**Background**

Fire crews carry hose, pumps and breathing sets by hand into car parks, tunnels and industrial sites where a van can't follow. A small firm builds equipment to order for single fire brigades. It wants a battery-driven, remote-controlled tracked carrier with an open cargo tray. The firm is a sheet-metal and machine shop. It has no money for moulds, dies or casting patterns, and two fitters build each machine.

**Goals**

- Carry 350 kg on level ground, and 160 kg up a 30 degree slope and over a 200 mm step.
- Reach 2 km/h, turn on the spot fully laden, and hold still on the slope with the power off.
- Run for 2.5 hours from a 48 V supply, which the brigades' chargers already serve.
- Take a standard 600 x 400 mm crate upright in the tray. The tray comes off without tools and can't be refitted the wrong way round.
- Give the operator light and a view ahead. Work by radio or by a plug-in control cable.
- Supply 12, 24 and 48 V for tools.

**Constraints**

- Sixty machines a year, at a works cost below 15,000 euros each.
- At most 950 mm wide for doorways and 1,200 mm long for lifts.
- The loading floor is at most 550 mm above the ground, since cases are lifted in by hand.
- At most 200 kg without cargo, for the brigades' tail lifts.
- Rubble, mud and hose water from all sides; no immersion. Hose and gear get dragged across the deck, so its edge needs guarding.
- An emergency stop to ISO 13850. Releasing it must not restart the machine.
- Two mounts at the rear for the brigades' guide-rope and lighting brackets. These have 15.6 mm pegs, held by a 6 mm detent pin 10 mm below the shoulder.

## Design

## What the slope, the turn and the step ask

I size for the full 200 kg machine. The track's cord runs at a radius of 75.6 + 5.4 = 81 mm on the driven wheel.

- **30 degree slope, 160 kg cargo:** 360 x 9.81 x 0.5 = 1,766 N. With 5% rolling drag it is 1,919 N, or 78 N m a side.
- **Turning on the spot, 350 kg cargo:** with friction 0.6, 788 mm of track on the ground and tracks 650 mm apart, each track pushes 0.6 x 5,396 x 788 / (4 x 650) = 981 N. With drag that is about 90 N m a side. With the front wheels 130 mm further forward it becomes 0.6 x 5,396 x 918 / (4 x 650) = 1,143 N, or about 104 N m with drag.
- **Coming down off a step:** the whole 3.5 kN can land on one rear wheel. I take 4 kN.

## Getting power to a wheel that sits low and far back

| Choice | Options | Outcome |
|---|---|---|
| Driven wheel | On the gearbox shaft | The case reaches 60 mm below its shaft, so it would hang 41 mm above the ground. |
| | **Chain from a higher shaft** | The shaft sits at 184 mm, inside the hull. |
| Motor | In line with the shaft | Two 203 mm motors leave 16 mm of the 422 mm hull for both gearboxes. |
| | Upright | It reaches 467 mm. With 75 mm from deck to tray, the loading floor passes 550 mm. |
| | **Lengthwise, right-angle gearbox** | It fits under a deck at 402 mm. |
| Ground wheels | Fixed row | Rubble can put a side's 2.7 kN on one wheel. |
| | **Sprung bogies** | Each pair of wheels shares its load. |
| Hull | Aluminium | Lighter, but dearer; the mass limit doesn't need it. |
| | **Folded steel** | Chosen for cost. |

## The torque path

Each side has a 1 kW, 3.2 N m motor on a 40:1 gearbox. That is 128 N m before losses; I rate it at 110 N m, with 200 N m peak. The gearbox is good for 130 and 260 N m. At 75 rpm, eight track pitches of 63.7 mm a turn give 2.3 km/h.

- **Chain:** 110 / 0.0366 = 3.0 kN against 23 kN; 5.5 kN at peak.
- **Sprocket key:** 8,800 / (32 x 3) = 92 MPa, and 167 MPa at peak; C45 yields at 305 MPa or more.
- **Outer wheel bearing:** the chain runs outside it, so it takes 3.0 x 112 / 84 = 4.0 kN, plus 0.7 kN of track pull and 2 kN on a hard landing: 6.7 kN together. Peak torque without a landing gives 8.5 kN. Its static rating is about 11 kN. Both at once could reach 8.5 + 2 = 10.5 kN, so the maker's exact rating must be checked before release.
- **Brake:** 2.4 x 40 = 96 N m a side. The slope asks 72 N m with drag ignored.
- **Chain cover:** a bare chain could draw fingers in, and mud would wear it. A plate behind it and a rimmed cover in front close it in, 7 mm clear of the sprocket bolts. Two M6 screws hold both to the rear arm. The rim bulges below, where a worn chain hangs.

The track wheel's bearings sit in eccentric caps. Turned by quarters, they move the wheel back by as much as 3.6 mm, which takes up about 7 mm of chain wear. Two eight-tooth stars push the track's horns near their roots.

## Keeping the tracks down on rubble

Two bell cranks stand back to back on one pivot, with a shock between their ears. When either bogie rises, its ear moves inward and squeezes the shock. With the ears crossed over, the same movement would pull it apart.

The front wheel and the idler share a sprung swing arm. Its spring is 207 N/mm and fitted 8 mm short. At full bump, 19 mm further, it gives 27 x 207 = 5.6 kN, which balances about 3.0 kN under the front wheel. The wheel has then risen about 35 mm.

The rear arm is rigid, dowelled and screwed to the main plates. The idler axle stands at 251 mm, so a 200 mm step meets the sloping front run below it.

All links are pairs of flat plates. Pin spigots in reamed holes carry the load, and the screws only clamp. Oil-filled bushes need no greasing in the mud.

## A closed hull and a tray that fits one way

Tub, shell and rim are welded into one box. Deck and console lift off as a single cover, screwed down on sealant. A bent tube guards the deck's edge.

The tray stands on four pegs with detent pins. Its front pegs are 10 mm further apart than the rear ones, so it can't be reversed. The two rear sockets have the same 16 mm bore and take the brigades' brackets.

## Pieces, materials and processes

The cost aim and the ban on moulds decide this table. The 20 free-running wheels are turned from nylon bar, and the links are laser-cut.

| Pieces | Material | Process and what it asks |
|---|---|---|
| Tub sides | S355, 6.35 mm | Laser; tube seats and drive bore bored in one set-up after welding |
| Floor, shell, deck, lid | S235 | Laser, fold; plain bends, open corners to weld |
| Chain covers, back plates | S235, 2.66 mm | Laser; the rim is a bent strip, and rim and spacers are welded on |
| Frame and link plates | S355, 6.35 and 7.94 mm | Laser, then ream and bore; no handed features |
| Shafts, pivot pins; front, idler and carrier axles | 42CrMo4 | Turn; pivots hard-chromed |
| Road wheel axles, posts | C45 | Turn, tap both ends |
| Other steel spacers, pegs, sockets | 11SMnPb30 | Turn from bar |
| Bushes | Sintered bronze | Turn seat and bore in one chucking |
| Wheels, rollers | PA6 | Turn from cast bar |
| Housings, caps, track wheels | 6061-T6 | Turn, then mill |
| Tray walls, floor | 6061-T6 | Laser |
| Tray bearers, brackets | Stainless 304 | Saw, drill |

Tracks, chains, sprockets, shocks, bearings, motors, gearboxes, battery, driver, radio, lamps and camera are bought.

## Wiring and the stop circuit

Battery current passes a 70 A fuse, an isolator and a contactor on 10 mm² leads. Motor phases are 4 mm²; the encoder cables are screened and run apart from them. Two converters feed the 12 and 24 V outlets. The stop button drops a self-holding relay, which opens the contactor and sets the brakes. Only the start button picks it up again. The five console sockets differ in contacts, so no plug fits a wrong one. There are no hoses.

## Building and servicing it

1. Weld the tub, bore it, weld on shell and rim, and coat the hull.
2. Lower in the geared motors, then push the drive housings with their shafts in from outside.
3. Fit and wire the electrics, then the deck. Its leads are connected through the hatch.
4. Slide on the inner main plates, cranks, swing arms, rear arms and outer plates; then the chains' back plates, the sprockets and the chains.
5. Fit the carrier axles and rollers, loop on the tracks, fit the idlers and tension them. Screw on the chain covers.
6. Pin on the lid and the tray.

The deck comes off with the running gear in place, and the chain covers with the tracks in place. A socket reaches the tension bolt from behind.

## Check against the brief

| Target | Verdict |
|---|---|
| 350 kg on the level, turning on the spot | Torque 90 of 110 N m, but about 104 once the front wheels move forward, too close on an assumed friction to count as shown; friction must be measured, turning and structure tested. Swing plates reach an estimated 245 MPa. |
| 160 kg up 30 degrees | Torque 78 of 110 N m; grip to be tested |
| Holds on the slope | Brake torque 96 against 72 N m; to be tested |
| 200 mm step | To be tested |
| 2 km/h | Met: 2.3 |
| 2.5 hours at 48 V | To be tested; 1,920 Wh allows 768 W on average. Whether the brigades' chargers suit this lithium pack and its 7 A socket must be asked |
| 600 x 400 crate | Met: about 656 x 531 clear between the brackets; it rests on their feet, up to 6 mm above the floor, and can rock on them until a 6 mm mat, not in the model yet and with holes for the heads of the four peg screws, fills the floor between them |
| Tray off without tools, one way round | Met: four detent pins, unequal peg spacing |
| Lamps, camera, radio and cable control; 12, 24, 48 V | Met: all fitted |
| 950 wide | Met: 885 over the screws of the chain covers |
| 1,200 long | Met: about 1,070, idler fully forward; moving the front wheels may use up the rest |
| Floor at 550 | Met: 482 |
| 200 kg | To be weighed: 150 aimed at, about 176 by adding up the pieces; longer tracks and main plates will add to it |
| Rubble, mud and hose water | To be tested |
| Deck edge guarded | Met: tube all round |
| ISO 13850 stop | Missed nose down on the slope, where the laden machine can tip as it brakes. Release doesn't restart it. Neither the radio nor the control cable can drop the stop relay: each control station needs its own stop that drops it, the radio's through a safety-rated receiver, unless the risk assessment excuses that. The rest to be tested |
| Rear bracket mounts | Met: two 16 mm sockets with 6 mm pins, 57 - 47 = 10 mm below the shoulder |
| 15,000 euros | Not costed; steel hull, flat plates, turned wheels and bought drives serve it |

Two needs are missed: a safe stop nose down on the slope, and pressure relief for the hull. The model that follows has neither remedy. Both must be in, each control station must have its stop unless the risk assessment excuses it, and the tub sides must have passed a drop test, before any machine is released. All these weak spots stay open:

- The tray stands forward. With 160 kg aboard, the machine tips over its nose at an estimated 33 degrees, and sooner under braking. Laden, it must come down slopes and steps backward. A rule won't stop a fall: front wheels and idlers must move forward into the 130 mm of length to spare, and the swing arms' pivots with them, since longer arms would take their plates past yield. Whether 130 mm is enough for an emergency stop nose down on 30 degrees, and what the swing plates then bear, must still be worked out. Turning torque will rise.
- Landing tail first would put an estimated 250 to 300 MPa in a tub side of 4.76 mm. Even in S355 that leaves a margin as low as 1.2 to yield, with hardly any allowance for impact, so the sides are 6.35 mm. That brings the stress down to 300 x 4.76 / 6.35 = 225 MPa or less, a margin of 1.6. Whether this covers the impact, the drop test must show.
- The hull has no vents, so full rated power is for minutes only, and the 2.5-hour run must be tested with the hull closed. A failing lithium pack could burst it, so it needs a pressure-relief valve sized for the pack's gas.
- Nylon swells when wet, and the wheels' bearing seats may loosen. Whether their 0.2 mm press survives a soaking must be worked out; if it doesn't, the seats need metal sleeves.
- At full bump the track goes slack for a moment, because the idler rides on the swing arm. It may then brush the chain cover, 20 mm below its upper run. The slack must be calculated before release, and the carrier roller or the cover moved if the track reaches that far.

design.py (build123d, millimetres) builds the pieces and their assembly, and ends with product, the parts list, where each made piece names the folder of its shop programs. Its other words: bodies: what moves as one, the first standing still; joins: how the copies of a body hold; joints: a tree, each at 0 in the pose drawn; stops: copies that meet at the end of a range; loops: pins that close a linkage; couples: gears, screws, belts and cables; followers: pushed along until they touch; rolls: how it runs on the floor; springs: their two ends; order: each copy with the way it comes from, and how far; show: about six seconds of the product at work; along: threaded on before the wire is fixed; carries: the load of its use; yearly: how many are made in a year; spec: the ratings, loads, sizes and flows of such a product; drives: what moves each axis; tools: tool points with their payload; harnesses: wires and cables with their ends, holds and runs, cut to length. Part 1 of 4:

FILE: design.py
"""Tracked carrier robot with Matilda suspension, rear chain drive and a pinned cargo tray.

X points forward, Y left, Z up. Side-view places are (x, z). In the running gear, u is the
distance outward from the middle plane of a track.
"""
import math
from collections import defaultdict

from build123d import *


# Stock sheet and plate
THIN, SHEET, WALL, PLATE, THICK, STAR_T = 1.9, 2.66, 4.76, 6.35, 7.94, 15.88
BEND_R = 3
PITCH = {3: 0.5, 4: 0.7, 5: 0.8, 6: 1, 8: 1.25, 12: 1.75, 16: 2}  # ISO 261 coarse
TAP_DRILL = {3: 2.5, 4: 3.3, 5: 4.2, 6: 5, 8: 6.8, 16: 14}
TAP_DEPTH, PIN_TAP = 16, 18
NYLON_PRESS, METAL_PRESS, BUSH_PRESS, SLIP = 0.2, 0.02, 0.07, 0.03  # on the diameter; bearing seats in metal are N7
WELD_NUTS = {4: (9, 3.5, 6), 5: (10, 4, 7)}  # DIN 929: flats, height, hole for the pilot
CLEAR = {3: 3.4, 4: 4.5, 5: 5.5, 6: 6.6, 8: 8.4}

# Axes of the running gear
TRACK_Y = 325
DRIVE, MID_PIVOT, FRONT_PIVOT = (-212, 184), (3, 162), (244, 147)
IDLER, FRONT_WHEEL, CARRIER = (469, 251), (405, 101), (-45, 305)
REAR_BOGIE, FRONT_BOGIE = (-95, 74), (141, 74)
REAR_EAR, FRONT_EAR, FRAME_EAR, SWING_EAR = (-65, 250), (90, 250), (202, 232), (337, 232)
FRAME_POSTS = [(134, 206), (130, 160)]
BOGIE_SPAN, BOGIE_DROP = 53, 10
IDLER_R, FRONT_WHEEL_R, CARRIER_R, ROAD_R, TRACK_WHEEL_R = 80, 76, 35, 39, 75.6
ARM_RANGE, FRONT_CRANK_RANGE, BOGIE_RANGE = (-2, 12), (-2, 9), (-12, 12)
STOP_PIN_ARM, STOP_PIN_ANGLE, STOP_PINS = 25, 45, {"Short stop pin": 60, "Long stop pin": 70}  # they end a bogie's swing
PAD_U, PAD_T, POST_D, POST_SPIGOT = 20, 19, 12, 7  # the pads that stop the front crank, and their posts
REAR_ARM_ANGLE, KEY_ANGLE = 206, 156
TENSION_ANGLE, TENSION_RANGE, TENSION_REACH, TENSION_BOLT_L = -15, (-18, 12), 42, 65
TIP_POCKET_D, TIP_POCKET = 8.1, 10

# Chain drive, ISO 10190 size 428
CHAIN_PITCH, CHAIN_ROLLER, CHAIN_LINKS, CHAIN_TEETH, CHAIN_SLACK = 12.7, 8.51, 48, 18, 0.5
CHAIN_CENTRES = ((CHAIN_LINKS - CHAIN_TEETH) * CHAIN_PITCH - CHAIN_SLACK) / 2
CHAIN_R = CHAIN_PITCH / 2 / math.sin(math.pi / CHAIN_TEETH)
CHAIN_U, TOOTH_W, SPROCKET_U, SPROCKET_L, SPROCKET_HUB, END_WASHER_T = 70, 7.2, 59, 32, 40, 5
# Its guard: a back plate and a rimmed cover, by the u of their inner faces. Water drains between rim and back plate
GUARD_R, GUARD_SAG, GUARD_BACK_U, GUARD_RIM_U, GUARD_COVER_U, GUARD_SPACER_D = 50, 14, 49, 55.5, 108.6, 14

# Plate layers, by the u of their inner faces; a bush's flange and its play lie between two
BUSH_FLANGE, END_PLAY = 1.1, 0.5
MAIN_U = 39.1
WIDE_U, NARROW_U, BOGIE_U = (MAIN_U - k * (PLATE + BUSH_FLANGE + END_PLAY) for k in (1, 2, 3))
FRAME_U, REAR_ARM_U = MAIN_U + THICK, MAIN_U - THICK
FRAME_Y = TRACK_Y - FRAME_U
PIVOT_D, PIVOT_HOLE, PIVOT_SEAT, PIN_D, PIN_SEAT = 25, 25.1, 30, 16, 20
PIN_HOLE, PIN_SINK = 12, 0.5  # pins and axles enter reamed holes, and end this far under the screw's head
TUBE_D, TUBE_WALL, PIVOT_DEPTH, PIVOT_BOLT = 38, 7.5, 70, 25
COLLAR_D, COLLAR_W = 36, 12
DRIVE_D, SHAFT_D, SHAFT_COLLAR, HUB_KEYWAY, HOUSING_FLANGE, HOUSING_FLUTE = 30, 25, 31, 15.8, 8, 15.875
HOUSING_PILOT_L = 1.8  # it shares the bore in the tub side with the gearbox's pilot
AXLE_D = 22
DOWEL_D, DOWEL_L, DOWEL_PCD, DOWEL_FIT = 6, 14, 64, 0.02  # they carry the moment of the rear arm
BOSS_L, CARRIER_FOOT, CARRIER_FLATS, CARRIER_FLAT_AT = 23.6, 28, 24, 8
SPIGOT_D, SPIGOT_L, CAP_D, CAP_T, CAP_PCD, CAP_SINK, CAP_SINK_D, CAP_BORE = 52, 7, 76, 11, 62, 6.5, 11, 40
# The track wheel's caps are eccentric. Set on by quarter turns, both alike, they draw the chain out by 0.9, 2.7 and 3.6
ECCENTRIC, WHEEL_SPIGOT_D, WHEEL_SPIGOT_L = 2, 55, 5
WHEEL_CAP_T, WHEEL_CAP_PCD, WHEEL_SINK, WHEEL_SINK_D = 13.5, 64, 5.5, 9.5
STAR_R, STAR_TEETH, STAR_PCD, STAR_BORE, STAR_SINK, STAR_SINK_D, HUB_U = 74.5, 8, 68, 44, 8.5, 14, 32
DISC_U, DISC_W, DISC_RECESS, DISC_HUB_R, DISC_RIM = 42.5, 22, 5, 24, 13
ROLLER_HUB_R, ROLLER_RIM, ROLLER_RECESS = 21, 7, 2
DISC_BEARING_U, DISC_NUT_U, AXLE_END_U = 46, 65.5, 82
CIRCLIP_GROOVE = (37, DISC_BEARING_U - DISC_U - 1.6, DISC_BEARING_U - DISC_U)  # DIN 472, bore 35
ROAD_W, EYE_W = 28, 20
SWING_SLEEVE_D, WAIST_D, WAIST_W = 36, 28, ROAD_W + 8

# Sealed ball bearings: bore, outside, width, outside of the inner ring; 3202 and 3005 have two rows; C3 play in nylon
BEARINGS = {"6001": (12, 28, 8, 17.1), "6005": (25, 47, 12, 32), "3202": (15, 35, 15.9, 21.4), "3005": (25, 47, 16, 32)}
# Keys to DIN 6885: width, height, length, depth in the shaft
GEARBOX_KEY, WHEEL_KEY, SPROCKET_KEY = (8, 7, 70, 4), (8, 7, 63, 4), (8, 7, 32, 4)
SPROCKET_KEYWAY = (8, 7, 40, 4)  # runs out of the end of the shaft
# Shocks: between the eyes, spring's outside, wire, turns, rebound and bump travel
MID_SHOCK = (FRONT_EAR[0] - REAR_EAR[0], 34, 6, 9, 4, 20)
FRONT_SHOCK = (SWING_EAR[0] - FRAME_EAR[0], 42, 8, 7, 4, 19)
SHOCK_SEAT = 25

# Track
TRACK_W, BELT_T, CORD_DEPTH, CLEAT_H, CLEATS = 150, 10, 5.4, 15, 37
HORN_H, HORN_PLAY, HORN_TAPER = 20, 1, 4  # a row of horns fills the lane between road wheels and discs
HORN_FLANK = [(20.4, 1), (16.5, -8), (7, -HORN_H)]

# Hull
HULL_FRONT, HULL_REAR, HULL_Y, SHELL_Z, DECK_Z, SHELL_R = 452, -285, 220, 198, 402, 6
HULL_MID = (HULL_FRONT + HULL_REAR) / 2
TUB_Y = HULL_Y - SHEET
TUB_IN = TUB_Y - PLATE
WELD_GAP = 0.2
TUB_FRONT, TUB_REAR, FLOOR_Z, NOSE_Z = HULL_FRONT - SHEET - WELD_GAP, HULL_REAR + SHEET + WELD_GAP, 112, 160
DRAIN_AT, DRAIN_D = (375, 0), 16
RIM_Z, RIM_W, RIM_EDGE = DECK_Z - 2 * WALL, 17, 10  # the frame that the deck is screwed to
RIM_SCREWS = [(x, side * (HULL_Y - RIM_EDGE)) for x in (-140, 5, 200, 390) for side in (-1, 1)]
RIM_SCREWS += [(x, y) for x in (HULL_REAR + RIM_EDGE, HULL_FRONT - RIM_EDGE) for y in (-165, -55, 55, 165)]
PILLAR_Z, PILLAR_W, PILLAR_H, BOSS_D = 278, 70, 17, 40  # the channel behind the carrier axle
NOSE_BOLTS = [(y, 184) for y in (-160, -65, 65, 160)]
LID_X, LID_Y, LID_Z = (-95, 410), 180, 440
HATCH_X, HATCH_Y, STUD_LAND = (-85, 390), 170, 30
GASKET_T, GASKET_SQUEEZE, STUD_SHOULDER, STUD_SEAL_D, STUD_SQUEEZE = 6, 2, 23, 28, 1.5
LID_STUDS = [(x, side * 162) for x in (15, 235) for side in (-1, 1)]
STUD_D, SOCKET_D, COLLAR_H, RING_PIN_Z, RING_PIN_HOLE, PASS_HOLE = 14, 25, 18, 449, 6.2, 7.2
STUD_HOLE_AT = RING_PIN_Z - DECK_Z - (PASS_HOLE - RING_PIN_HOLE) / 2
CONSOLE_X, CONSOLE_Y, CONSOLE_Z = (-258, -105), 178, 428
STOP_AT, ISOLATOR_AT, START_AT = (-215, -142), (-210, -80), (-185, -15)
# GX16 sockets. Counted from the keyway, no pattern of contacts lies within another: no plug fits a wrong socket
OUTLET_CONTACTS = {"Outlet 12 V": 2, "Outlet 24 V": 4, "Outlet 48 V": 5, "Charge socket": 3, "Control socket": 7}
OUTLETS = [(-225, 20 + 30 * k) for k in range(len(OUTLET_CONTACTS))]
AERIAL_AT = (-269, -198)
RAIL_D, RAIL_WALL, RAIL_OUT, RAIL_R = 16, 1.5, 10, 32
RAIL_TABS = [(x, side * (HULL_Y - RIM_EDGE)) for x in (-195, HULL_MID, 320) for side in (-1, 1)]

# Lamp panel, as (y, z) from its middle
PANEL_Z, PANEL_W, PANEL_H, PANEL_T, PANEL_STOCK = 272, 370, 140, 8, 12.7
LAMPS, LAMP_W, LAMP_H, LAMP_RIM, LAMP_SCREW = [(-93, 5), (93, 5)], 80, 52, 6, 37
CAMERA_AT, CAMERA_W, CAMERA_H, CAMERA_T, CAMERA_D, WINDOW_D = (0, 22), 60, 58, 16, 24, 32
WINDOW_T, WINDOW_SEAT = 3, 5
CAMERA_SCREWS = [(a * 23, b * 22) for a in (-1, 0, 1) for b in (-1, 0, 1) if a or b]
PANEL_SCREWS = [(50 * k, z) for k in range(-3, 4) for z in (-62, 62)]
GROOVE_W, GROOVE_DEPTH = 4.763, 2  # a 3/16 inch cutter
SIDE_GROOVES, SIDE_GROOVE_L = [(side * 160, 5 + 10 * k) for side in (-1, 1) for k in range(-4, 5)], 24
LOW_GROOVES, LOW_GROOVE_L = [(y + 16 * (k - 2.5), -44) for y, _ in LAMPS for k in range(6)], 18

# Tray
TRAY_X, TRAY_L, TRAY_W, TRAY_H, TRAY_Z = 195, 680, 555, 175, 477
DIAMOND_W, DIAMOND_TIP, DIAMOND_LOW, DIAMOND_WAIST, DIAMOND_TOP = 78, 10, 25, 82, 156
SIDE_PITCH, END_PITCH = 97, 100
BRACKET_LEG, BRACKET_T, BRACKET_W, BRACKET_HOLES = 45, 5, 16, (20, 36)
BRACKET_LEVELS = (WALL + BRACKET_W / 2, TRAY_H - BRACKET_W / 2)
BEARER, BEARER_WALL, KEY_HOLE = 25, 1.5, 10
TRAY_POSTS = [(x, side * y) for x, y in ((-75, 198), (420, 203)) for side in (-1, 1)]  # wider in front: the tray seats one way only
SPARE_SOCKETS = [(-238, side * 198) for side in (-1, 1)]  # for the guide-rope and lighting brackets
SOCKET_H, SOCKET_MOUTH, PEG_D, PEG_L, PEG_FLANGE, PEG_PCD = 57, 19, 16, 22, 7.5, 32

# Drives and electrics
GEAR_RATIO, GEARBOX_W, GEARBOX_PCD, GEARBOX_SPIGOT, PILOT_L = 40, 92, 85, 70, 2.3
GEARBOX_Y = TUB_IN - GEARBOX_W / 2
MOTOR_REACH, MOTOR_RISE, MOTOR_SIDE, MOTOR_PCD, MOTOR_L, BRAKE_L, ENCODER_L = 80, 50, 80, 90, 135, 40, 28
BATTERY_X, BATTERY_Z, BATTERY_L, BATTERY_W, BATTERY_H, STRAP_SCREW = 235, 174, 250, 270, 165, 160
STRAPS, STRAP_W, STRAP_H = (BATTERY_X - 50, BATTERY_X + 80), 30, BATTERY_H + GASKET_T - GASKET_SQUEEZE
SHELF_X, SHELF_Y, SHELF_Z = (-272, 95), 102, 190
DRIVER_AT, DRIVER_H, DRIVER_HOLES = (-195, 0), 46, [(a * 55, b * 94) for a in (-1, 1) for b in (-1, 1)]
DRIVER_PHASES = {side: [(x, side * 68) for x in (-45, -22, 1)] for side in (-1, 1)}
DRIVER_SUPPLY = [(48, -36), (48, -10)]
DRIVER_SOCKETS = {"right": (10, -40), "left": (10, 40), "io": (48, 18), "radio": (48, 62)}
CONTACTOR_AT, CONTACTOR_H, CONTACTOR_HOLES = (-82, -66), 52, [(0, -28), (0, 28)]
MAIN_FUSE_AT, BOARD_FUSE_AT, FUSE_H, FUSE_HOLES = (22, -84), (22, -52), 22, [(-42, 0), (42, 0)]
RADIO_AT, RADIO_H, RADIO_HOLES = (-77, 62), 16, [(0, -30), (0, 30)]
BOARD_AT, BOARD_L, BOARD_W, BOARD_T, BOARD_LIFT = (12, 45), 140, 110, 1.6, 10
BOARD_HOLES = [(x, y) for x in (-64, 0, 64) for y in (-49, 49)]
BOARD_PLUGS = {"J1": (22, -46), "J2": (62, -22), "J3": (62, 22), "J4": (-62, -4), "J5": (-42, -46),
               "J6": (-18, -46), "J7": (-18, 46), "J8": (22, 46), "J9": (-62, 24), "J10": (-62, -28)}
BOARD_PINS = {  # JST series, and the net of each pin
    "J1": ("VH", ["+48V", "GND"]),
    "J2": ("VH", ["CONV12_IN", "GND", "RAIL12", "GND"]),
    "J3": ("VH", ["CONV24_IN", "GND", None, "RAIL24", "GND"]),
    "J4": ("XH", ["CONTROL", "STOP_OK", "STOP_OK", "RUN"]),
    "J5": ("XH", ["RUN", None, "GND"]),
    "J6": ("XH", ["BRAKE_HI", "BRAKE_LO"]),
    "J7": ("XH", ["BRAKE_HI", "BRAKE_LO"]),
    "J8": ("XH", ["LAMP_HI", "LAMP_LO", None, None, "LAMP_HI", "LAMP_LO"]),
    "J9": ("VH", ["OUTLET48", "GND", "OUTLET24", "GND", "OUTLET12", "GND"]),
    "J10": ("XH", ["CONTROL", "RUN", "BRAKE_ON", "LAMP_ON", "GND"]),
}
MOUNT_W, MOUNT_H = 19, 5
CONVERTER_AT, CONVERTER_HOLES = (46, 322), [(-44, 0), (44, 0)]

UP, DOWN = (Align.CENTER, Align.CENTER, Align.MIN), (Align.CENTER, Align.CENTER, Align.MAX)


def toward(place, angle, distance):
    return (place[0] + distance * math.cos(math.radians(angle)), place[1] + distance * math.sin(math.radians(angle)))


def bolt_circle(place, pcd, start=45):
    return [toward(place, start + 90 * k, pcd / 2) for k in range(4)]


def shifted(place, points):
    return [(place[0] + x, place[1] + y) for x, y in points]


TRACK_WHEEL = toward(DRIVE, REAR_ARM_ANGLE, CHAIN_CENTRES)
WHEEL_SEAT = toward(TRACK_WHEEL, 180, ECCENTRIC)
GUARD_SCREWS = [toward(DRIVE, REAR_ARM_ANGLE, along) for along in (54, 134)]  # between the runs of the chain
TENSION_POST = toward(IDLER, TENSION_ANGLE, -TENSION_REACH)
DOWELS = bolt_circle(DRIVE, DOWEL_PCD)[::2]
BOGIE_EYES = [(-BOGIE_SPAN, -BOGIE_DROP), (BOGIE_SPAN, -BOGIE_DROP)]
REAR_STOP_PIN, FRONT_STOP_PIN = toward(REAR_BOGIE, STOP_PIN_ANGLE, STOP_PIN_ARM), toward(FRONT_BOGIE, 180 - STOP_PIN_ANGLE, STOP_PIN_ARM)
STOP_SLOT_R = DOWEL_D / 2 + 2 * STOP_PIN_ARM * math.sin(math.radians(BOGIE_RANGE[1] / 2))
PEG_SCREWS = [place for post in TRAY_POSTS for place in bolt_circle(post, PEG_PCD)]
SHAFT_END_U = SPROCKET_U + SPROCKET_L - 0.5
SPROCKET_KEY_U = SPROCKET_U + SPROCKET_L / 2
DRIVE_BEARING_U, WHEEL_BEARING_U = FRAME_U - SPIGOT_L, MAIN_U - WHEEL_SPIGOT_L
GEARBOX_U = GEARBOX_Y - TRACK_Y
FLOOR_L, FLOOR_W = TRAY_L - 2 * PLATE, TRAY_W - 2 * PLATE


# ---------------------------------------------------------------- sketches and features

def band_path(circles):
    """The closed line that runs anticlockwise round circles (x, y, r); a negative r is a hollow."""
    runs = []
    for (x0, y0, r0), (x1, y1, r1) in zip(circles, circles[1:] + circles[:1]):
        angle = math.atan2(y1 - y0, x1 - x0) - math.acos((r0 - r1) / math.hypot(x1 - x0, y1 - y0))
        normal = Vector(math.cos(angle), math.sin(angle))
        runs.append((Vector(x0, y0) + normal * r0, Vector(x1, y1) + normal * r1))
    edges = []
    for (start, end), (following, _) in zip(runs, runs[1:] + runs[:1]):
        edges += [Edge.make_line(start, end), Edge.make_tangent_arc(end, end - start, following)]
    return Wire(edges)


def band(*circles):
    return Face(band_path(list(circles)))


def half_section(outside, inside=(), start=0, edge=0.5):
    """Half the section of a turned piece. Steps are (diameter, z at which it ends); outer corners are chamfered."""
    def side(steps):
        ends = [start] + [z for _, z in steps]
        return [Vector(d / 2, 0, z) for (d, _), pair in zip(steps, zip(ends, ends[1:])) for z in pair]

    corners, points = side(outside) + side(inside or [(0, outside[-1][1])])[::-1], []
    for before, corner, after in zip(corners[-1:] + corners, corners, corners[1:] + corners[:1]):
        back, on = before - corner, after - corner
        size = min(edge, 0.4 * back.length, 0.4 * on.length)
        if corner.X > 0 and back.cross(on).Y > 0 and size >= 0.15:
            points += [corner + back.normalized() * size, corner + on.normalized() * size]
        else:
            points.append(corner)
    return Face(Wire.make_polygon(points))


def bent_section(points, thickness, radius=BEND_R):
    """The section of a bent sheet that lies to the left of a line through points."""
    line = [Vector(*p) for p in points]
    lefts = [(b - a).normalized().rotate(Axis.Z, 90) for a, b in zip(line, line[1:])]
    pairs = list(zip(lefts[:1] + lefts, lefts + lefts[-1:]))
    other = [p + (a + b) * (thickness / (1 + a.dot(b))) for p, (a, b) in zip(line, pairs)]
    face = Face(Wire.make_polygon(line + other[::-1]))
    for near, far, (a, b) in list(zip(line, other, pairs))[1:-1]:
        inner, outer = (far, near) if a.cross(b).Z > 0 else (near, far)
        for corner, r in ((inner, radius), (outer, radius + thickness)):
            face = face.fillet_2d(r, [face.vertices().sort_by_distance(corner)[0]])
    return face


def cut_circles(places, diameter):
    with Locations(*places):
        Circle(diameter / 2, mode=Mode.SUBTRACT)


def tapped_holes(mouths, out, size, depth):
    """Blind tapped holes, drilled three pitches deeper than their thread."""
    with Locations(*[Plane(mouth, z_dir=out) for mouth in mouths]):
        Cylinder(size / 2, depth, align=DOWN, mode=Mode.SUBTRACT)
        Cylinder(TAP_DRILL[size] / 2, depth + 3 * PITCH[size], align=DOWN, mode=Mode.SUBTRACT)


def cross_hole(z, diameter):
    with Locations(Plane((0, 0, z), z_dir=(1, 0, 0))):
        Cylinder(diameter / 2, 100, mode=Mode.SUBTRACT)


def key_floor(key, z):
    return Plane((SHAFT_D / 2 - key[3], 0, z), x_dir=(0, 0, 1), z_dir=(1, 0, 0))


def keyway(key, z):
    half, radius = (key[2] - key[0]) / 2, key[0] / 2
    return key_floor(key, z) * band((-half, 0, radius), (half, 0, radius))


def sleeve(outside, bore, length, edge=0.3):
    with BuildPart() as part:
        revolve(half_section([(outside, length)], [(bore, length)], edge=edge), Axis.Z)
    return part.part


# ---------------------------------------------------------------- suspension plates

def make_main_plate():
    with BuildPart() as plate:
        with BuildSketch():
            add(band((*DRIVE, CAP_D / 2), (3, 180, 40), (130, 120, -30), (*FRONT_PIVOT, 37), (215, 206, -8),
                     (*FRAME_EAR, 13), (156, 224, -10), (135, 186, 30), (10, 252, -60)))
            for slot in (((-131, 182, 11), (-72, 175, 8)), ((-47, 174, 7), (-27, 172, 7)), ((47, 172, 6), (111, 182, 10)),
                         ((152, 179, 9.5), (198, 162, 9.5)), ((183, 212, 3), (192, 210, 3), (192, 217, 3))):
                add(band(*slot), mode=Mode.SUBTRACT)
            cut_circles([MID_PIVOT, FRONT_PIVOT], PIVOT_HOLE)
            cut_circles([DRIVE], SPIGOT_D)
            cut_circles(bolt_circle(DRIVE, CAP_PCD, 0), CLEAR[6])
            cut_circles([FRAME_EAR], PIN_HOLE)
            cut_circles(FRAME_POSTS, POST_SPIGOT)
            cut_circles(DOWELS, DOWEL_D + DOWEL_FIT)
        extrude(amount=THICK)
    return plate.part


def make_rear_arm_plate():
    with BuildPart() as plate:
        with BuildSketch():
            with Locations(DRIVE, WHEEL_SEAT):
                Circle(CAP_D / 2)
            with Locations(toward(DRIVE, REAR_ARM_ANGLE, CHAIN_CENTRES / 2)):
                Rectangle(CHAIN_CENTRES, 48, rotation=REAR_ARM_ANGLE)
            fillet([v for edge in edges().filter_by(GeomType.LINE) for v in edge.vertices()], 15)
            with Locations(toward(DRIVE, REAR_ARM_ANGLE, 94)):
                SlotOverall(56, 20, rotation=REAR_ARM_ANGLE, mode=Mode.SUBTRACT)
            cut_circles(GUARD_SCREWS, 6)  # tapped; the outer plate holds the chain's guard
            cut_circles([DRIVE], SPIGOT_D)
            cut_circles([WHEEL_SEAT], WHEEL_SPIGOT_D)
            cut_circles(bolt_circle(DRIVE, CAP_PCD, 0), CLEAR[6])
            cut_circles(bolt_circle(WHEEL_SEAT, WHEEL_CAP_PCD), 5)
            cut_circles(DOWELS, DOWEL_D - DOWEL_FIT)
        extrude(amount=THICK)
    return plate.part


def make_swing_plate():
    slot = [toward(IDLER, TENSION_ANGLE, end) for end in TENSION_RANGE]
    with BuildPart() as plate:
        with BuildSketch():
            add(band((*FRONT_PIVOT, 33), (320, 83, -40), (*FRONT_WHEEL, 24), (*slot[1], 22), (*TENSION_POST, 16),
                     (398, 217, -14), (*SWING_EAR, 13), (325, 202, -8)))
            add(band((311, 158, 9), (378, 167, 10)), mode=Mode.SUBTRACT)
            add(band((347, 206, 3), (360, 208, 3), (347, 218, 3)), mode=Mode.SUBTRACT)
            add(band((418, 150, 10), (448, 205, 12)), mode=Mode.SUBTRACT)
            add(band(*[(*end, 7.65) for end in slot]), mode=Mode.SUBTRACT)  # the idler axle slides here
            cut_circles([FRONT_PIVOT], PIVOT_SEAT)
            cut_circles([FRONT_WHEEL], 15)
            cut_circles([SWING_EAR, TENSION_POST], PIN_HOLE)
        extrude(amount=PLATE)
    return plate.part


def make_front_crank_plate():
    with BuildPart() as plate:
        with BuildSketch():
            add(band((*MID_PIVOT, 23), (14, 118, -20), (*FRONT_BOGIE, 18), (76, 172, -12), (85, 230, 24),
                     (*FRONT_EAR, 17), (62, 245, -10)))
            add(band((62, 135, 6), (*FRONT_STOP_PIN, STOP_SLOT_R)), mode=Mode.SUBTRACT)
            add(band((47, 196, 5), (72, 212, 9)), mode=Mode.SUBTRACT)
            cut_circles([MID_PIVOT], PIVOT_SEAT)
            cut_circles([FRONT_EAR, FRONT_BOGIE], PIN_HOLE)
        extrude(amount=PLATE)
    return plate.part


def make_rear_crank_plate():
    with BuildPart() as plate:
        with BuildSketch():
            add(band((*REAR_BOGIE, 17), (*MID_PIVOT, 24), (-40, 248, -10), (*REAR_EAR, 14), (-57, 228, 22), (-52, 166, -14)))
            add(band((*REAR_STOP_PIN, STOP_SLOT_R), (-30, 135, 5)), mode=Mode.SUBTRACT)
            add(band((-42, 209, 7.5), (-18, 192, 6)), mode=Mode.SUBTRACT)
            cut_circles([MID_PIVOT], PIVOT_SEAT)
            cut_circles([REAR_EAR, REAR_BOGIE], PIN_HOLE)
        extrude(amount=PLATE)
    return plate.part


def make_bogie_plate():
    stop_pin = toward((0, 0), STOP_PIN_ANGLE, STOP_PIN_ARM)  # its lobe lies behind the crank's leg
    with BuildPart() as plate:
        with BuildSketch():
            add(band((*BOGIE_EYES[0], 12), (0, -76, -60), (*BOGIE_EYES[1], 12), (31, 14.5, -5), (*stop_pin, 8), (4.5, 22.5, -5), (0, 0, 17)))
            for end in (-1, 1):
                add(band((end * 21, -2, 5), (end * 36, -6, 4)), mode=Mode.SUBTRACT)
            cut_circles([(0, 0)], PIN_SEAT)
            cut_circles(BOGIE_EYES, PIN_HOLE)
            cut_circles([stop_pin], DOWEL_D - DOWEL_FIT)
        extrude(amount=PLATE)
    return plate.part


def make_crank_stop():
    """A pad in the throat of the front crank. The leg lands on its lower face at 9 degrees; at -2, the ear's arm on its upper nose."""
    with BuildPart() as pad:
        with BuildSketch():
            add(band((86, 168.2, 6), (108, 154.1, 6), (*FRAME_POSTS[1], 11), (*FRAME_POSTS[0], 11), (101, 199.1, 6)))
            cut_circles(FRAME_POSTS, POST_D + 0.1)
        extrude(amount=PAD_T)
    return pad.part


def make_drive_star():
    """Its fingers push the horns of the track near their roots."""
    with BuildPart() as star:
        with BuildSketch():
            Circle(STAR_R)
            with PolarLocations(0, STAR_TEETH):
                Polygon((54, -9.2), (79, -23.2), (79, 23.2), (54, 9.2), align=None, mode=Mode.SUBTRACT)
            fillet(vertices(), 3)
            cut_circles([(0, 0)], STAR_BORE)
        extrude(amount=STAR_T)
        with Locations(*[(*place, STAR_T) for place in bolt_circle((0, 0), STAR_PCD)]):
            CounterBoreHole(CLEAR[8] / 2, STAR_SINK_D / 2, STAR_SINK)
    return star.part


# ---------------------------------------------------------------- pivots, pins and spacers

def flanged_bush(bore, seat, flange):
    """Oil-filled for life, on a hard-chromed pin. The bore closes by 0.06 as the bush is pressed in."""
    with BuildPart() as bush:
        revolve(half_section([(seat + BUSH_PRESS, 0), (flange, BUSH_FLANGE)], [(bore + 0.1, BUSH_FLANGE)], -PLATE, 0.3), Axis.Z)
    return bush.part


def make_pivot_bush():
    return flanged_bush(PIVOT_D, PIVOT_SEAT, 38)


def make_bogie_bush():
    return flanged_bush(PIN_D, PIN_SEAT, 26)


def make_mid_shaft():
    start = -FRAME_U - PIVOT_DEPTH
    with BuildPart() as shaft:
        revolve(half_section([(PIVOT_D - 0.05, FRAME_U - 0.3), (19.95, FRAME_U + 15)], start=start, edge=1), Axis.Z)
        cross_hole(-FRAME_U - PIVOT_BOLT, CLEAR[8])
    return shaft.part


def make_shaft_collar():
    with BuildPart() as collar:
        revolve(half_section([(COLLAR_D, COLLAR_W)], [(20, COLLAR_W)], edge=0.8), Axis.Z)
        with Locations(Plane((0, 0, COLLAR_W / 2), z_dir=(1, 0, 0))):
            Cylinder(3, 20, align=UP, mode=Mode.SUBTRACT)
    return collar.part


def make_front_pin():
    start = -FRAME_U - PIVOT_DEPTH
    with BuildPart() as pin:
        revolve(half_section([(PIVOT_D - 0.05, FRAME_U + 2), (42, FRAME_U + 9)], start=start, edge=1), Axis.Z)
        cross_hole(-FRAME_U - PIVOT_BOLT, CLEAR[8])
        tapped_holes([(0, 0, FRAME_U + 9)], (0, 0, 1), 6, TAP_DEPTH)  # for a puller
    return pin.part


def make_swing_sleeve():
    """It lies between the swing plates on the front pin, so that both bear the side load of a turn. Its waist clears the road wheel."""
    with BuildPart() as spool:
        revolve(half_section([(SWING_SLEEVE_D, WIDE_U)], [(PIVOT_D + 0.2, WIDE_U)], -WIDE_U), Axis.Z)
        with BuildSketch():
            Circle(SWING_SLEEVE_D / 2)
            Circle(WAIST_D / 2, mode=Mode.SUBTRACT)
        extrude(amount=WAIST_W / 2, both=True, mode=Mode.SUBTRACT)
    return spool.part


def make_thrust_washer():
    return sleeve(50, PIVOT_D + 0.5, 2)


def stepped_pin(steps, thread=8):
    """The same at both ends, and tapped. Steps are (diameter, z at which it ends), from the middle outward."""
    mirrored = [(diameter, -z) for (diameter, _), (_, z) in zip(steps[:0:-1], steps[-2::-1])]
    half = steps[-1][1]
    with BuildPart() as pin:
        revolve(half_section(mirrored + steps, start=-half, edge=0.3), Axis.Z)
        for end in (-1, 1):
            tapped_holes([(0, 0, end * half)], (0, 0, end), thread, PIN_TAP)
    return pin.part


def cross_pin(half, diameter=PIN_D - 0.05, plate=PLATE):
    """Its spigots line up two plates and carry their load; the screws only draw the plates against its shoulders."""
    return stepped_pin([(diameter, half), (PIN_HOLE - SLIP, half + plate - PIN_SINK)])


def make_narrow_pin():
    return cross_pin(NARROW_U)


def make_wide_pin():
    return cross_pin(WIDE_U)


def make_frame_pin():
    return cross_pin(MAIN_U, plate=THICK)


def make_frame_post():
    return stepped_pin([(16, PAD_U), (POST_D, MAIN_U), (POST_SPIGOT - SLIP, FRAME_U - PIN_SINK)], 5)


def shock_spacer(half):
    return sleeve(20, PIN_D + 0.5, half - EYE_W / 2 - END_PLAY)


def make_narrow_shock_spacer():
    return shock_spacer(NARROW_U)


def make_wide_shock_spacer():
    return shock_spacer(WIDE_U)


def make_frame_shock_spacer():
    return shock_spacer(MAIN_U)


def make_tension_post():
    with BuildPart() as post:
        add(cross_pin(WIDE_U, AXLE_D))
        cross_hole(0, 8)  # tapped for the tension bolt
    return post.part


# ---------------------------------------------------------------- wheels and axles

def make_road_wheel():
    half, (_, seat, width, _) = ROAD_W / 2, BEARINGS["6001"]
    seat -= NYLON_PRESS
    with BuildPart() as wheel:
        revolve(half_section([(2 * ROAD_R, half)], [(seat, width - half), (24, half - width), (seat, half)], -half, 0.8), Axis.Z)
    return wheel.part


def road_axle(half):
    return stepped_pin([(16, ROAD_W / 2 - BEARINGS["6001"][2]), (PIN_HOLE - SLIP, half + PLATE - PIN_SINK)])


def make_short_road_axle():
    return road_axle(BOGIE_U)


def make_long_road_axle():
    return road_axle(NARROW_U)


def make_short_road_spacer():
    return sleeve(16, 12.2, BOGIE_U - ROAD_W / 2, 0)


def make_long_road_spacer():
    return sleeve(16, 12.2, NARROW_U - ROAD_W / 2)


def disc_wheel(radius, recessed=True):
    """One disc of a pair, on a two-row bearing that lies between a lip and a DIN 472 circlip."""
    _, seat, width, _ = BEARINGS["3202"]
    bearing = DISC_BEARING_U - DISC_U
    with BuildPart() as disc:
        revolve(half_section([(2 * radius, DISC_W)], [(seat - NYLON_PRESS, bearing + width), (29, DISC_W)], edge=1), Axis.Z)
        groove, low, high = CIRCLIP_GROOVE
        with Locations((0, 0, low)):
            Cylinder(groove / 2, high - low, align=UP, mode=Mode.SUBTRACT)
        for floor, way in ((DISC_RECESS, -1), (DISC_W - DISC_RECESS, 1)) if recessed else ():
            with BuildSketch(Plane.XY.offset(floor)):
                Circle(radius - DISC_RIM)
                Circle(DISC_HUB_R, mode=Mode.SUBTRACT)
            extrude(amount=way * DISC_RECESS, mode=Mode.SUBTRACT)
            fillet(disc.edges().filter_by(GeomType.CIRCLE).filter_by_position(Axis.Z, floor - 0.01, floor + 0.01), 3)
    return disc.part


def make_idler_wheel():
    return disc_wheel(IDLER_R)


def make_front_wheel():
    return disc_wheel(FRONT_WHEEL_R)


def make_carrier_roller():
    with BuildPart() as roller:
        add(disc_wheel(CARRIER_R, recessed=False))
        with BuildSketch(Plane.XY.offset(DISC_W)):
            Circle(CARRIER_R - ROLLER_RIM)
            Circle(ROLLER_HUB_R, mode=Mode.SUBTRACT)
        extrude(amount=-ROLLER_RECESS, mode=Mode.SUBTRACT)
    return roller.part


AXLE_SEAT_U = DISC_BEARING_U + BEARINGS["3202"][2] - 0.5
AXLE_LAND_U, AXLE_THREAD_U = AXLE_SEAT_U + 2, AXLE_SEAT_U + 5  # the land centres the dust washer
AXLE_END = [(15 - SLIP, AXLE_SEAT_U), (12, AXLE_LAND_U), (9.4, AXLE_THREAD_U), (12, AXLE_END_U)]  # bearing seat, land, thread relief, M12


def make_front_axle():
    with BuildPart() as axle:
        mirrored = [(12, -AXLE_THREAD_U), (9.4, -AXLE_LAND_U), (12, -AXLE_SEAT_U), (15 - SLIP, -WIDE_U)]
        revolve(half_section(mirrored + [(AXLE_D, WIDE_U)] + AXLE_END, start=-AXLE_END_U, edge=0), Axis.Z)
        rims = axle.edges().filter_by(GeomType.CIRCLE)
        chamfer(rims.filter_by(lambda rim: abs(rim.center().Z) > AXLE_END_U - 0.1), 1.2)
        rims = axle.edges().filter_by(GeomType.CIRCLE)
        chamfer(rims.filter_by(lambda rim: rim.radius > 10 or rim.radius > 7 and abs(rim.center().Z) > WIDE_U + 1), 0.5)
    return axle.part


def make_idler_axle():
    with BuildPart() as axle:
        add(make_front_axle())
        with Locations(Plane((-AXLE_D / 2, 0, 0), z_dir=(-1, 0, 0))):
            Hole(TIP_POCKET_D / 2, TIP_POCKET)  # the tension bolt's tip keeps the axle square, and from turning
    return axle.part


def make_carrier_axle():
    wall = TUB_Y - TRACK_Y
    with BuildPart() as axle:
        steps = [(16, wall - 4), (13, wall), (CARRIER_FOOT, wall + 22), (21, -AXLE_SEAT_U - 0.5)] + AXLE_END
        revolve(half_section(steps, start=wall - BOSS_L, edge=0), Axis.Z)
        rims = axle.edges().filter_by(GeomType.CIRCLE).sort_by(Axis.Z)
        chamfer([rims[0], rims[-1]], 1.2)
        rims = axle.edges().filter_by(GeomType.CIRCLE)
        chamfer(rims.filter_by(lambda rim: rim.radius > 13 or rim.radius > 7 and rim.center().Z > 0), 0.5)
        with Locations(*[(side * (CARRIER_FLATS / 2 + 5), 0, wall + CARRIER_FLAT_AT) for side in (-1, 1)]):
            Box(10, 30, 16, align=UP, mode=Mode.SUBTRACT)  # spanner flats
    return axle.part


def make_carrier_sleeve():
    return sleeve(21, 15.5, 2 * DISC_BEARING_U)


def make_disc_spacer():
    return sleeve(21, 15.5, DISC_BEARING_U - WIDE_U - PLATE)


def make_dust_washer():
    length = DISC_NUT_U - DISC_BEARING_U - BEARINGS["3202"][2]
    with BuildPart() as washer:
        revolve(half_section([(21, 1.5), (27, length)], [(12.5, length)], edge=0.3), Axis.Z)
    return washer.part


# ---------------------------------------------------------------- drive line

def make_drive_housing():
    face = FRAME_Y - TUB_Y
    with BuildPart() as housing:
        revolve(half_section([(GEARBOX_SPIGOT - 0.06, 0), (100, HOUSING_FLANGE), (CAP_D, face), (SPIGOT_D - 0.05, face + SPIGOT_L)],
                             [(47 - METAL_PRESS, 12 - HOUSING_PILOT_L), (36, face + SPIGOT_L - 7.5), (40, face + SPIGOT_L)],
                             -HOUSING_PILOT_L), Axis.Z)
        with Locations(*bolt_circle((0, 0), GEARBOX_PCD)):
            Hole(CLEAR[8] / 2)
            with Locations((0, 0, HOUSING_FLANGE)):
                Cylinder(HOUSING_FLUTE / 2, face, align=UP, mode=Mode.SUBTRACT)  # room for the screws' heads
        tapped_holes([(*place, face) for place in bolt_circle((0, 0), CAP_PCD, 0)], (0, 0, 1), 6, TAP_DEPTH)
    return housing.part


def make_frame_drum():
    end = DRIVE_BEARING_U - 0.1
    with BuildPart() as drum:
        revolve(half_section([(SPIGOT_D - 0.05, -REAR_ARM_U), (CAP_D, REAR_ARM_U), (SPIGOT_D - 0.05, end)], [(43, end)], -end), Axis.Z)
        with Locations(*bolt_circle((0, 0), CAP_PCD, 0)):
            Hole(CLEAR[6] / 2)
    return drum.part


def make_bearing_cap():
    _, seat, width, _ = BEARINGS["3005"]
    with BuildPart() as cap:
        revolve(half_section([(SPIGOT_D - 0.05, 0), (CAP_D, CAP_T)], [(seat - METAL_PRESS, width - SPIGOT_L), (CAP_BORE, CAP_T)], -SPIGOT_L), Axis.Z)
        with Locations(*[(*place, CAP_T) for place in bolt_circle((0, 0), CAP_PCD, 0)]):
            CounterBoreHole(CLEAR[6] / 2, CAP_SINK_D / 2, CAP_SINK)
    return cap.part


def make_wheel_cap():
    _, seat, width, _ = BEARINGS["3005"]
    with BuildPart() as cap:
        revolve(half_section([(WHEEL_SPIGOT_D - 0.05, 0), (CAP_D, WHEEL_CAP_T)], start=-WHEEL_SPIGOT_L), Axis.Z)
        with Locations(Plane((ECCENTRIC, 0, -WHEEL_SPIGOT_L), z_dir=(0, 0, -1))):
            CounterBoreHole(CAP_BORE / 2, (seat - METAL_PRESS) / 2, width)
        chamfer(cap.edges().group_by(Axis.Z)[0].sort_by(SortBy.RADIUS)[0], 0.3)
        with Locations(*[(*place, WHEEL_CAP_T) for place in bolt_circle((0, 0), WHEEL_CAP_PCD)]):
            CounterBoreHole(CLEAR[5] / 2, WHEEL_SINK_D / 2, WHEEL_SINK)
    return cap.part


def make_drive_shaft():
    shoulder = TUB_Y - TRACK_Y - HOUSING_PILOT_L + BEARINGS["6005"][2] + END_PLAY
    with BuildPart() as shaft:
        steps = [(SHAFT_D - SLIP, shoulder), (DRIVE_D, DRIVE_BEARING_U), (SHAFT_D - SLIP, SHAFT_END_U)]
        revolve(half_section(steps, start=GEARBOX_U - GEARBOX_W / 2, edge=0.8), Axis.Z)
        extrude(keyway(GEARBOX_KEY, GEARBOX_U), 10, mode=Mode.SUBTRACT)
        extrude(keyway(SPROCKET_KEYWAY, SPROCKET_KEY_U), 10, mode=Mode.SUBTRACT)
        tapped_holes([(0, 0, SHAFT_END_U)], (0, 0, 1), 8, TAP_DEPTH)
    return shaft.part


def make_wheel_shaft():
    head = -WHEEL_BEARING_U - BEARINGS["3005"][2]
    with BuildPart() as shaft:
        revolve(half_section([(SHAFT_COLLAR, head), (SHAFT_D - SLIP, SHAFT_END_U)], start=head - 5), Axis.Z)
        extrude(keyway(WHEEL_KEY, 0), 10, mode=Mode.SUBTRACT)
        extrude(keyway(SPROCKET_KEYWAY, SPROCKET_KEY_U), 10, mode=Mode.SUBTRACT)
        tapped_holes([(0, 0, SHAFT_END_U)], (0, 0, 1), 8, TAP_DEPTH)
    return shaft.part


def make_track_wheel():
    half = ROAD_W / 2
    with BuildPart() as wheel:
        revolve(half_section([(STAR_BORE - 0.2, -half), (2 * TRACK_WHEEL_R, half), (STAR_BORE - 0.2, HUB_U)], [(SHAFT_D, HUB_U)], -HUB_U), Axis.Z)
        with Locations(*bolt_circle((0, 0), STAR_PCD)):
            Hole(4)
        with Locations((HUB_KEYWAY / 2, 0)):
            Box(HUB_KEYWAY, WHEEL_KEY[0], 2 * HUB_U, mode=Mode.SUBTRACT)  # DIN 6885 keyway
    return wheel.part


def make_hub_spacer():
    return sleeve(SHAFT_COLLAR, SHAFT_D + 0.2, WHEEL_BEARING_U - HUB_U)


def make_drive_spacer():
    return sleeve(SHAFT_COLLAR, SHAFT_D + 0.2, SPROCKET_U - DRIVE_BEARING_U - BEARINGS["3005"][2])


def make_wheel_spacer():
    return sleeve(SHAFT_COLLAR, SHAFT_D + 0.2, SPROCKET_U - WHEEL_BEARING_U - BEARINGS["3005"][2])


def make_end_washer():
    return sleeve(32, CLEAR[8], END_WASHER_T)


def guard_outline(out=0):
    """Runs round the chain, with room below for a worn chain to hang."""
    middle = toward(DRIVE, REAR_ARM_ANGLE, CHAIN_CENTRES / 2)
    low = toward(middle, REAR_ARM_ANGLE + 90, GUARD_SAG)
    return band(*[(*place, GUARD_R + out) for place in (DRIVE, TRACK_WHEEL, low)])


def make_chain_cover():
    with BuildPart() as cover:
        with BuildSketch():
            add(guard_outline(SHEET))
            cut_circles(GUARD_SCREWS, CLEAR[6])
        extrude(amount=SHEET)
    return cover.part


def make_chain_cover_rim():
    """A strip, bent round and butt-welded."""
    with BuildPart() as rim:
        with BuildSketch():
            add(guard_outline(SHEET))
            add(guard_outline(), mode=Mode.SUBTRACT)
        extrude(amount=GUARD_COVER_U - GUARD_RIM_U)
    return rim.part


def make_chain_back_plate():
    with BuildPart() as back:
        with BuildSketch():
            add(guard_outline(SHEET))
            cut_circles([DRIVE, WHEEL_SEAT], CAP_D + 4)
            cut_circles(GUARD_SCREWS, CLEAR[6])
        extrude(amount=SHEET)
    return back.part


def make_short_guard_spacer():
    return sleeve(GUARD_SPACER_D, CLEAR[6], GUARD_BACK_U - MAIN_U)


def make_long_guard_spacer():
    return sleeve(GUARD_SPACER_D, CLEAR[6], GUARD_COVER_U - GUARD_BACK_U - SHEET)


# ---------------------------------------------------------------- tub

def make_tub_side():
    """The corners of the shell stand on the ledges at its ends."""
    low, slope = FLOOR_Z - 4, NOSE_Z - FLOOR_Z
    with BuildPart() as side:
        with BuildSketch():
            Polygon((TUB_REAR, low), (TUB_FRONT - slope, low), (TUB_FRONT, low + slope), (TUB_FRONT, SHELL_Z),
                    (TUB_FRONT - SHELL_R, SHELL_Z), (TUB_FRONT - 20, 230), (130, 230), (100, 345), (10, 345), (-5, RIM_Z), (-85, RIM_Z),
                    (-110, 246), (TUB_REAR + 20, 246), (TUB_REAR + SHELL_R, SHELL_Z), (TUB_REAR, SHELL_Z), align=None)
            cut_circles([DRIVE], GEARBOX_SPIGOT)
            cut_circles(bolt_circle(DRIVE, GEARBOX_PCD), CLEAR[8])
            cut_circles([MID_PIVOT, FRONT_PIVOT], TUBE_D + 0.2)
            cut_circles([CARRIER], 30.2)
            cut_circles(shifted(CONVERTER_AT, CONVERTER_HOLES), 4)
        extrude(amount=PLATE)
    return side.part


def make_floor_pan():
    top = SHELL_Z + 6
    with BuildPart() as pan:
        line = [(TUB_REAR, top), (TUB_REAR, FLOOR_Z), (TUB_FRONT - NOSE_Z + FLOOR_Z, FLOOR_Z), (TUB_FRONT, NOSE_Z), (TUB_FRONT, top)]
        extrude(Plane.XZ * bent_section(line, SHEET), TUB_IN, both=True)
        with Locations(*[Plane((TUB_FRONT, y, z), z_dir=(1, 0, 0)) for y, z in NOSE_BOLTS]):
            Hole(WELD_NUTS[5][2] / 2, 5)
        with Locations((*DRAIN_AT, FLOOR_Z + SHEET)):
            Hole(DRAIN_D / 2, 5)
    return pan.part


def make_nose_plate():
    front, knee = TUB_FRONT + SHEET, NOSE_Z - SHEET * math.tan(math.pi / 8)
    with BuildPart() as nose:
        extrude(Plane.XZ * bent_section([(front - 42, knee - 42), (front, knee), (front, SHELL_Z - 3)], SHEET), 200, both=True)
        with Locations(*[Plane((front, y, z), z_dir=(1, 0, 0)) for y, z in NOSE_BOLTS]):
            Hole(CLEAR[5] / 2, 5)
    return nose.part


def make_cross_tube():
    with BuildPart() as tube:
        seat = FRAME_Y - PIVOT_DEPTH - 3
        revolve(half_section([(TUBE_D, FRAME_Y)], [(PIVOT_D, -seat), (TUBE_D - 2 * TUBE_WALL, seat), (PIVOT_D, FRAME_Y)], -FRAME_Y, 0), Axis.Z)
        rims = tube.edges().filter_by(GeomType.CIRCLE)
        chamfer(rims.filter_by(lambda rim: rim.radius < 15 and abs(rim.center().Z) > seat + 1), 0.5)
        for end in (-1, 1):
            cross_hole(end * (FRAME_Y - PIVOT_BOLT), CLEAR[8])
    return tube.part


def make_carrier_boss():
    with BuildPart() as boss:
        revolve(half_section([(30, PLATE), (BOSS_D, BOSS_L)]), Axis.Z)
        Hole(8)
    return boss.part


def make_carrier_pillar():
    """A channel that boxes in the wall, holds the inner end of the carrier boss and leads its moment up to the deck."""
    half, (_, level) = PILLAR_W / 2, CARRIER
    with BuildPart() as pillar:
        line = [(half, 0), (half, PILLAR_H), (-half, PILLAR_H), (-half, 0)]
        extrude(Plane.XY.offset(PILLAR_Z - level) * bent_section(line, SHEET), RIM_Z - PILLAR_Z, dir=(0, 0, 1))
        with Locations(Plane((0, PILLAR_H, 0), z_dir=(0, 1, 0))):
            Hole((BOSS_D + WELD_GAP) / 2)
    return pillar.part


def make_battery_cradle():
    half = BATTERY_L / 2 + BEND_R + SHEET
    with BuildPart() as cradle:
        extrude(Plane.XZ * bent_section([(-half, 25), (-half, -SHEET), (half, -SHEET), (half, 25)], SHEET), TUB_IN, both=True)
        with Locations(*[(x - BATTERY_X, side * STRAP_SCREW) for x in STRAPS for side in (-1, 1)]):
            Hole(WELD_NUTS[5][2] / 2)
        with BuildSketch():
            RectangleRounded(150, 170, 20)
        extrude(amount=-SHEET, mode=Mode.SUBTRACT)
    return cradle.part


def make_battery_strap():
    leg, foot = BATTERY_W / 2 + 1, STRAP_SCREW + 12
    with BuildPart() as strap:
        line = [(-foot, 0), (-leg, 0), (-leg, STRAP_H), (leg, STRAP_H), (leg, 0), (foot, 0)]
        extrude(Plane.YZ * bent_section(line, THIN), STRAP_W / 2, both=True)
        with Locations((0, -STRAP_SCREW), (0, STRAP_SCREW)):
            Hole(CLEAR[5] / 2)
    return strap.part


def make_battery_pad():
    with BuildPart() as pad:
        with BuildSketch():
            RectangleRounded(STRAP_W, BATTERY_W - 20, 3)
        extrude(amount=GASKET_T)
    return pad.part


def make_electrics_shelf():
    (rear, front), foot = SHELF_X, FLOOR_Z + SHEET
    with BuildPart() as shelf:
        extrude(Plane.XZ * bent_section([(front, foot), (front, SHELF_Z), (rear, SHELF_Z), (rear, foot)], WALL, SHELL_R), SHELF_Y, both=True)
        for place, holes, size in ((DRIVER_AT, DRIVER_HOLES, 4), (CONTACTOR_AT, CONTACTOR_HOLES, 4), (MAIN_FUSE_AT, FUSE_HOLES, 4),
                                   (BOARD_FUSE_AT, FUSE_HOLES, 4), (RADIO_AT, RADIO_HOLES, 4), (BOARD_AT, BOARD_HOLES, 3)):
            with Locations(*[(*hole, SHELF_Z) for hole in shifted(place, holes)]):
                Hole(size / 2, 5)
    return shelf.part


# ---------------------------------------------------------------- shell, deck and lid

def shell_half(end):
    """A U of sheet from the middle of the hull round one end."""
    side = math.copysign(HULL_Y, end)
    with BuildPart() as shell:
        line = [(HULL_MID, -side), (end, -side), (end, side), (HULL_MID, side)]
        extrude(Plane.XY.offset(SHELL_Z) * bent_section(line, SHEET, SHELL_R), RIM_Z - SHELL_Z, dir=(0, 0, 1))
    return shell.part


def make_front_shell():
    with BuildPart() as shell:
        add(shell_half(HULL_FRONT))
        with BuildSketch(Plane.YZ.offset(HULL_FRONT)):
            with Locations((0, PANEL_Z + 6)):
                RectangleRounded(284, 94, 8)
            with Locations(*shifted((0, PANEL_Z), PANEL_SCREWS)):
                Circle(WELD_NUTS[4][2] / 2)
        extrude(amount=-SHEET, mode=Mode.SUBTRACT)
    return shell.part


def make_rear_shell():
    with BuildPart() as shell:
        add(shell_half(HULL_REAR))
        with BuildSketch(Plane.XZ):
            with Locations(DRIVE):
                Circle(55)
            with Locations(CARRIER):
                Circle(22)
        extrude(amount=HULL_Y, both=True, mode=Mode.SUBTRACT)
    return shell.part


def hull_outline(inset=0):
    with Locations((HULL_MID, 0)):
        RectangleRounded(HULL_FRONT - HULL_REAR - 2 * inset, 2 * (HULL_Y - inset), SHELL_R + SHEET, mode=Mode.SUBTRACT if inset else Mode.ADD)


def make_deck_rim():
    with BuildPart() as rim:
        with BuildSketch():
            hull_outline()
            hull_outline(RIM_W)
            cut_circles(TRAY_POSTS + SPARE_SOCKETS, 17)  # room for the heads of their screws
            cut_circles([AERIAL_AT], 20)
            cut_circles(RIM_SCREWS + RAIL_TABS, 5)
        extrude(amount=WALL)
    return rim.part


def make_deck():
    with BuildPart() as deck:
        with BuildSketch():
            hull_outline()
            with Locations((sum(HATCH_X) / 2, 0)):
                RectangleRounded(HATCH_X[1] - HATCH_X[0], 2 * HATCH_Y, 15, mode=Mode.SUBTRACT)
            with Locations(*LID_STUDS):
                RectangleRounded(STUD_LAND, STUD_LAND, 6)
            with Locations((sum(CONSOLE_X) / 2, 0)):
                RectangleRounded(CONSOLE_X[1] - CONSOLE_X[0] - 14, 2 * CONSOLE_Y - 14, 8, mode=Mode.SUBTRACT)
            cut_circles(TRAY_POSTS + SPARE_SOCKETS + LID_STUDS, CLEAR[8])
            cut_circles(RIM_SCREWS + RAIL_TABS, CLEAR[5])
            cut_circles([AERIAL_AT], 12.4)
        extrude(amount=WALL)
    return deck.part

def folded_cover(span, half_width, height):
    """A top with four skirts folded down, welded at the corners; the top's face lies at z = 0."""
    length, middle, bend, gap = span[1] - span[0], sum(span) / 2, BEND_R + THIN, THIN + 0.2
    with BuildPart() as cover:
        for plane, reach, half in ((Plane.XZ, length / 2, half_width), (Plane.YZ, half_width, length / 2)):
            plane = Plane((middle, 0, 0), plane.x_dir, plane.z_dir)
            line = [(reach, -height), (reach, 0), (-reach, 0), (-reach, -height)]
            extrude(plane * bent_section(line, THIN), half - bend, both=True)
            with BuildSketch(plane):
                with Locations(*[(end * (reach - THIN / 2), -(height + bend) / 2) for end in (-1, 1)]):
                    Rectangle(THIN, height - bend)
            extrude(amount=half - gap, both=True)
    return cover.part


def make_lid():
    with BuildPart() as lid:
        add(folded_cover(LID_X, LID_Y, LID_Z - DECK_Z - GASKET_T + GASKET_SQUEEZE))
        with Locations(*LID_STUDS):
            Hole(STUD_D / 2 + 0.5)
    return lid.part


def make_console():
    with BuildPart() as console:
        add(folded_cover(CONSOLE_X, CONSOLE_Y, CONSOLE_Z - DECK_Z))
        for places, diameter in (([STOP_AT, ISOLATOR_AT], 22.3), ([START_AT], 19.2), (OUTLETS, 16.2)):
            with Locations(*places):
                Hole(diameter / 2)
    return console.part


def make_lid_gasket():
    length = LID_X[1] - LID_X[0]
    with BuildPart() as gasket:
        with BuildSketch():
            RectangleRounded(length + 8, 2 * LID_Y + 8, 4)
            RectangleRounded(length - 12, 2 * LID_Y - 12, 4, mode=Mode.SUBTRACT)
        extrude(amount=GASKET_T)
    return gasket.part


STUD_SEAL_Z = LID_Z - THIN - GASKET_T + STUD_SQUEEZE


def make_stud_seal():
    return sleeve(STUD_SEAL_D, STUD_D - 0.5, GASKET_T, 0)


def make_lid_stud():
    with BuildPart() as stud:
        revolve(half_section([(STUD_SHOULDER, STUD_SEAL_Z - DECK_Z), (STUD_D, LID_Z + COLLAR_H - DECK_Z)], edge=0.8), Axis.Z)
        tapped_holes([(0, 0, 0)], (0, 0, -1), 8, TAP_DEPTH)
        cross_hole(STUD_HOLE_AT, PASS_HOLE)
    return stud.part


def make_lid_collar():
    with BuildPart() as collar:
        revolve(half_section([(30, 3), (SOCKET_D, COLLAR_H)], [(STUD_D + 0.5, COLLAR_H)], edge=0.8), Axis.Z)
        cross_hole(RING_PIN_Z - LID_Z, RING_PIN_HOLE)
    return collar.part


def make_deck_socket():
    with BuildPart() as socket:
        revolve(half_section([(SOCKET_D, SOCKET_H)], [(0, SOCKET_H - PEG_L - 2), (PEG_D, SOCKET_H)], edge=0.8), Axis.Z)
        with Locations((0, 0, SOCKET_H)):
            Cone(PEG_D / 2, SOCKET_MOUTH / 2, (SOCKET_MOUTH - PEG_D) / 2, align=DOWN, mode=Mode.SUBTRACT)
        tapped_holes([(0, 0, 0)], (0, 0, -1), 8, TAP_DEPTH)
        cross_hole(RING_PIN_Z - DECK_Z, RING_PIN_HOLE)
    return socket.part


RAIL_LEG, RAIL_Y = HULL_FRONT - HULL_MID + RAIL_OUT, HULL_Y + RAIL_OUT


def make_rail_half():
    with BuildPart() as rail:
        with BuildLine() as path:
            FilletPolyline((0, -RAIL_Y), (RAIL_LEG, -RAIL_Y), (RAIL_LEG, RAIL_Y), (0, RAIL_Y), radius=RAIL_R)
        with BuildSketch(Plane((0, -RAIL_Y, 0), z_dir=(1, 0, 0))):
            Circle(RAIL_D / 2)
            Circle(RAIL_D / 2 - RAIL_WALL, mode=Mode.SUBTRACT)
        sweep(path=path.line)
    return rail.part


def make_rail_tab():
    with BuildPart() as tab:
        with BuildSketch():
            with Locations((8.5, 0)):
                RectangleRounded(35, 24, 3)
            cut_circles([(0, 0)], CLEAR[5])
        extrude(amount=SHEET)
    return tab.part
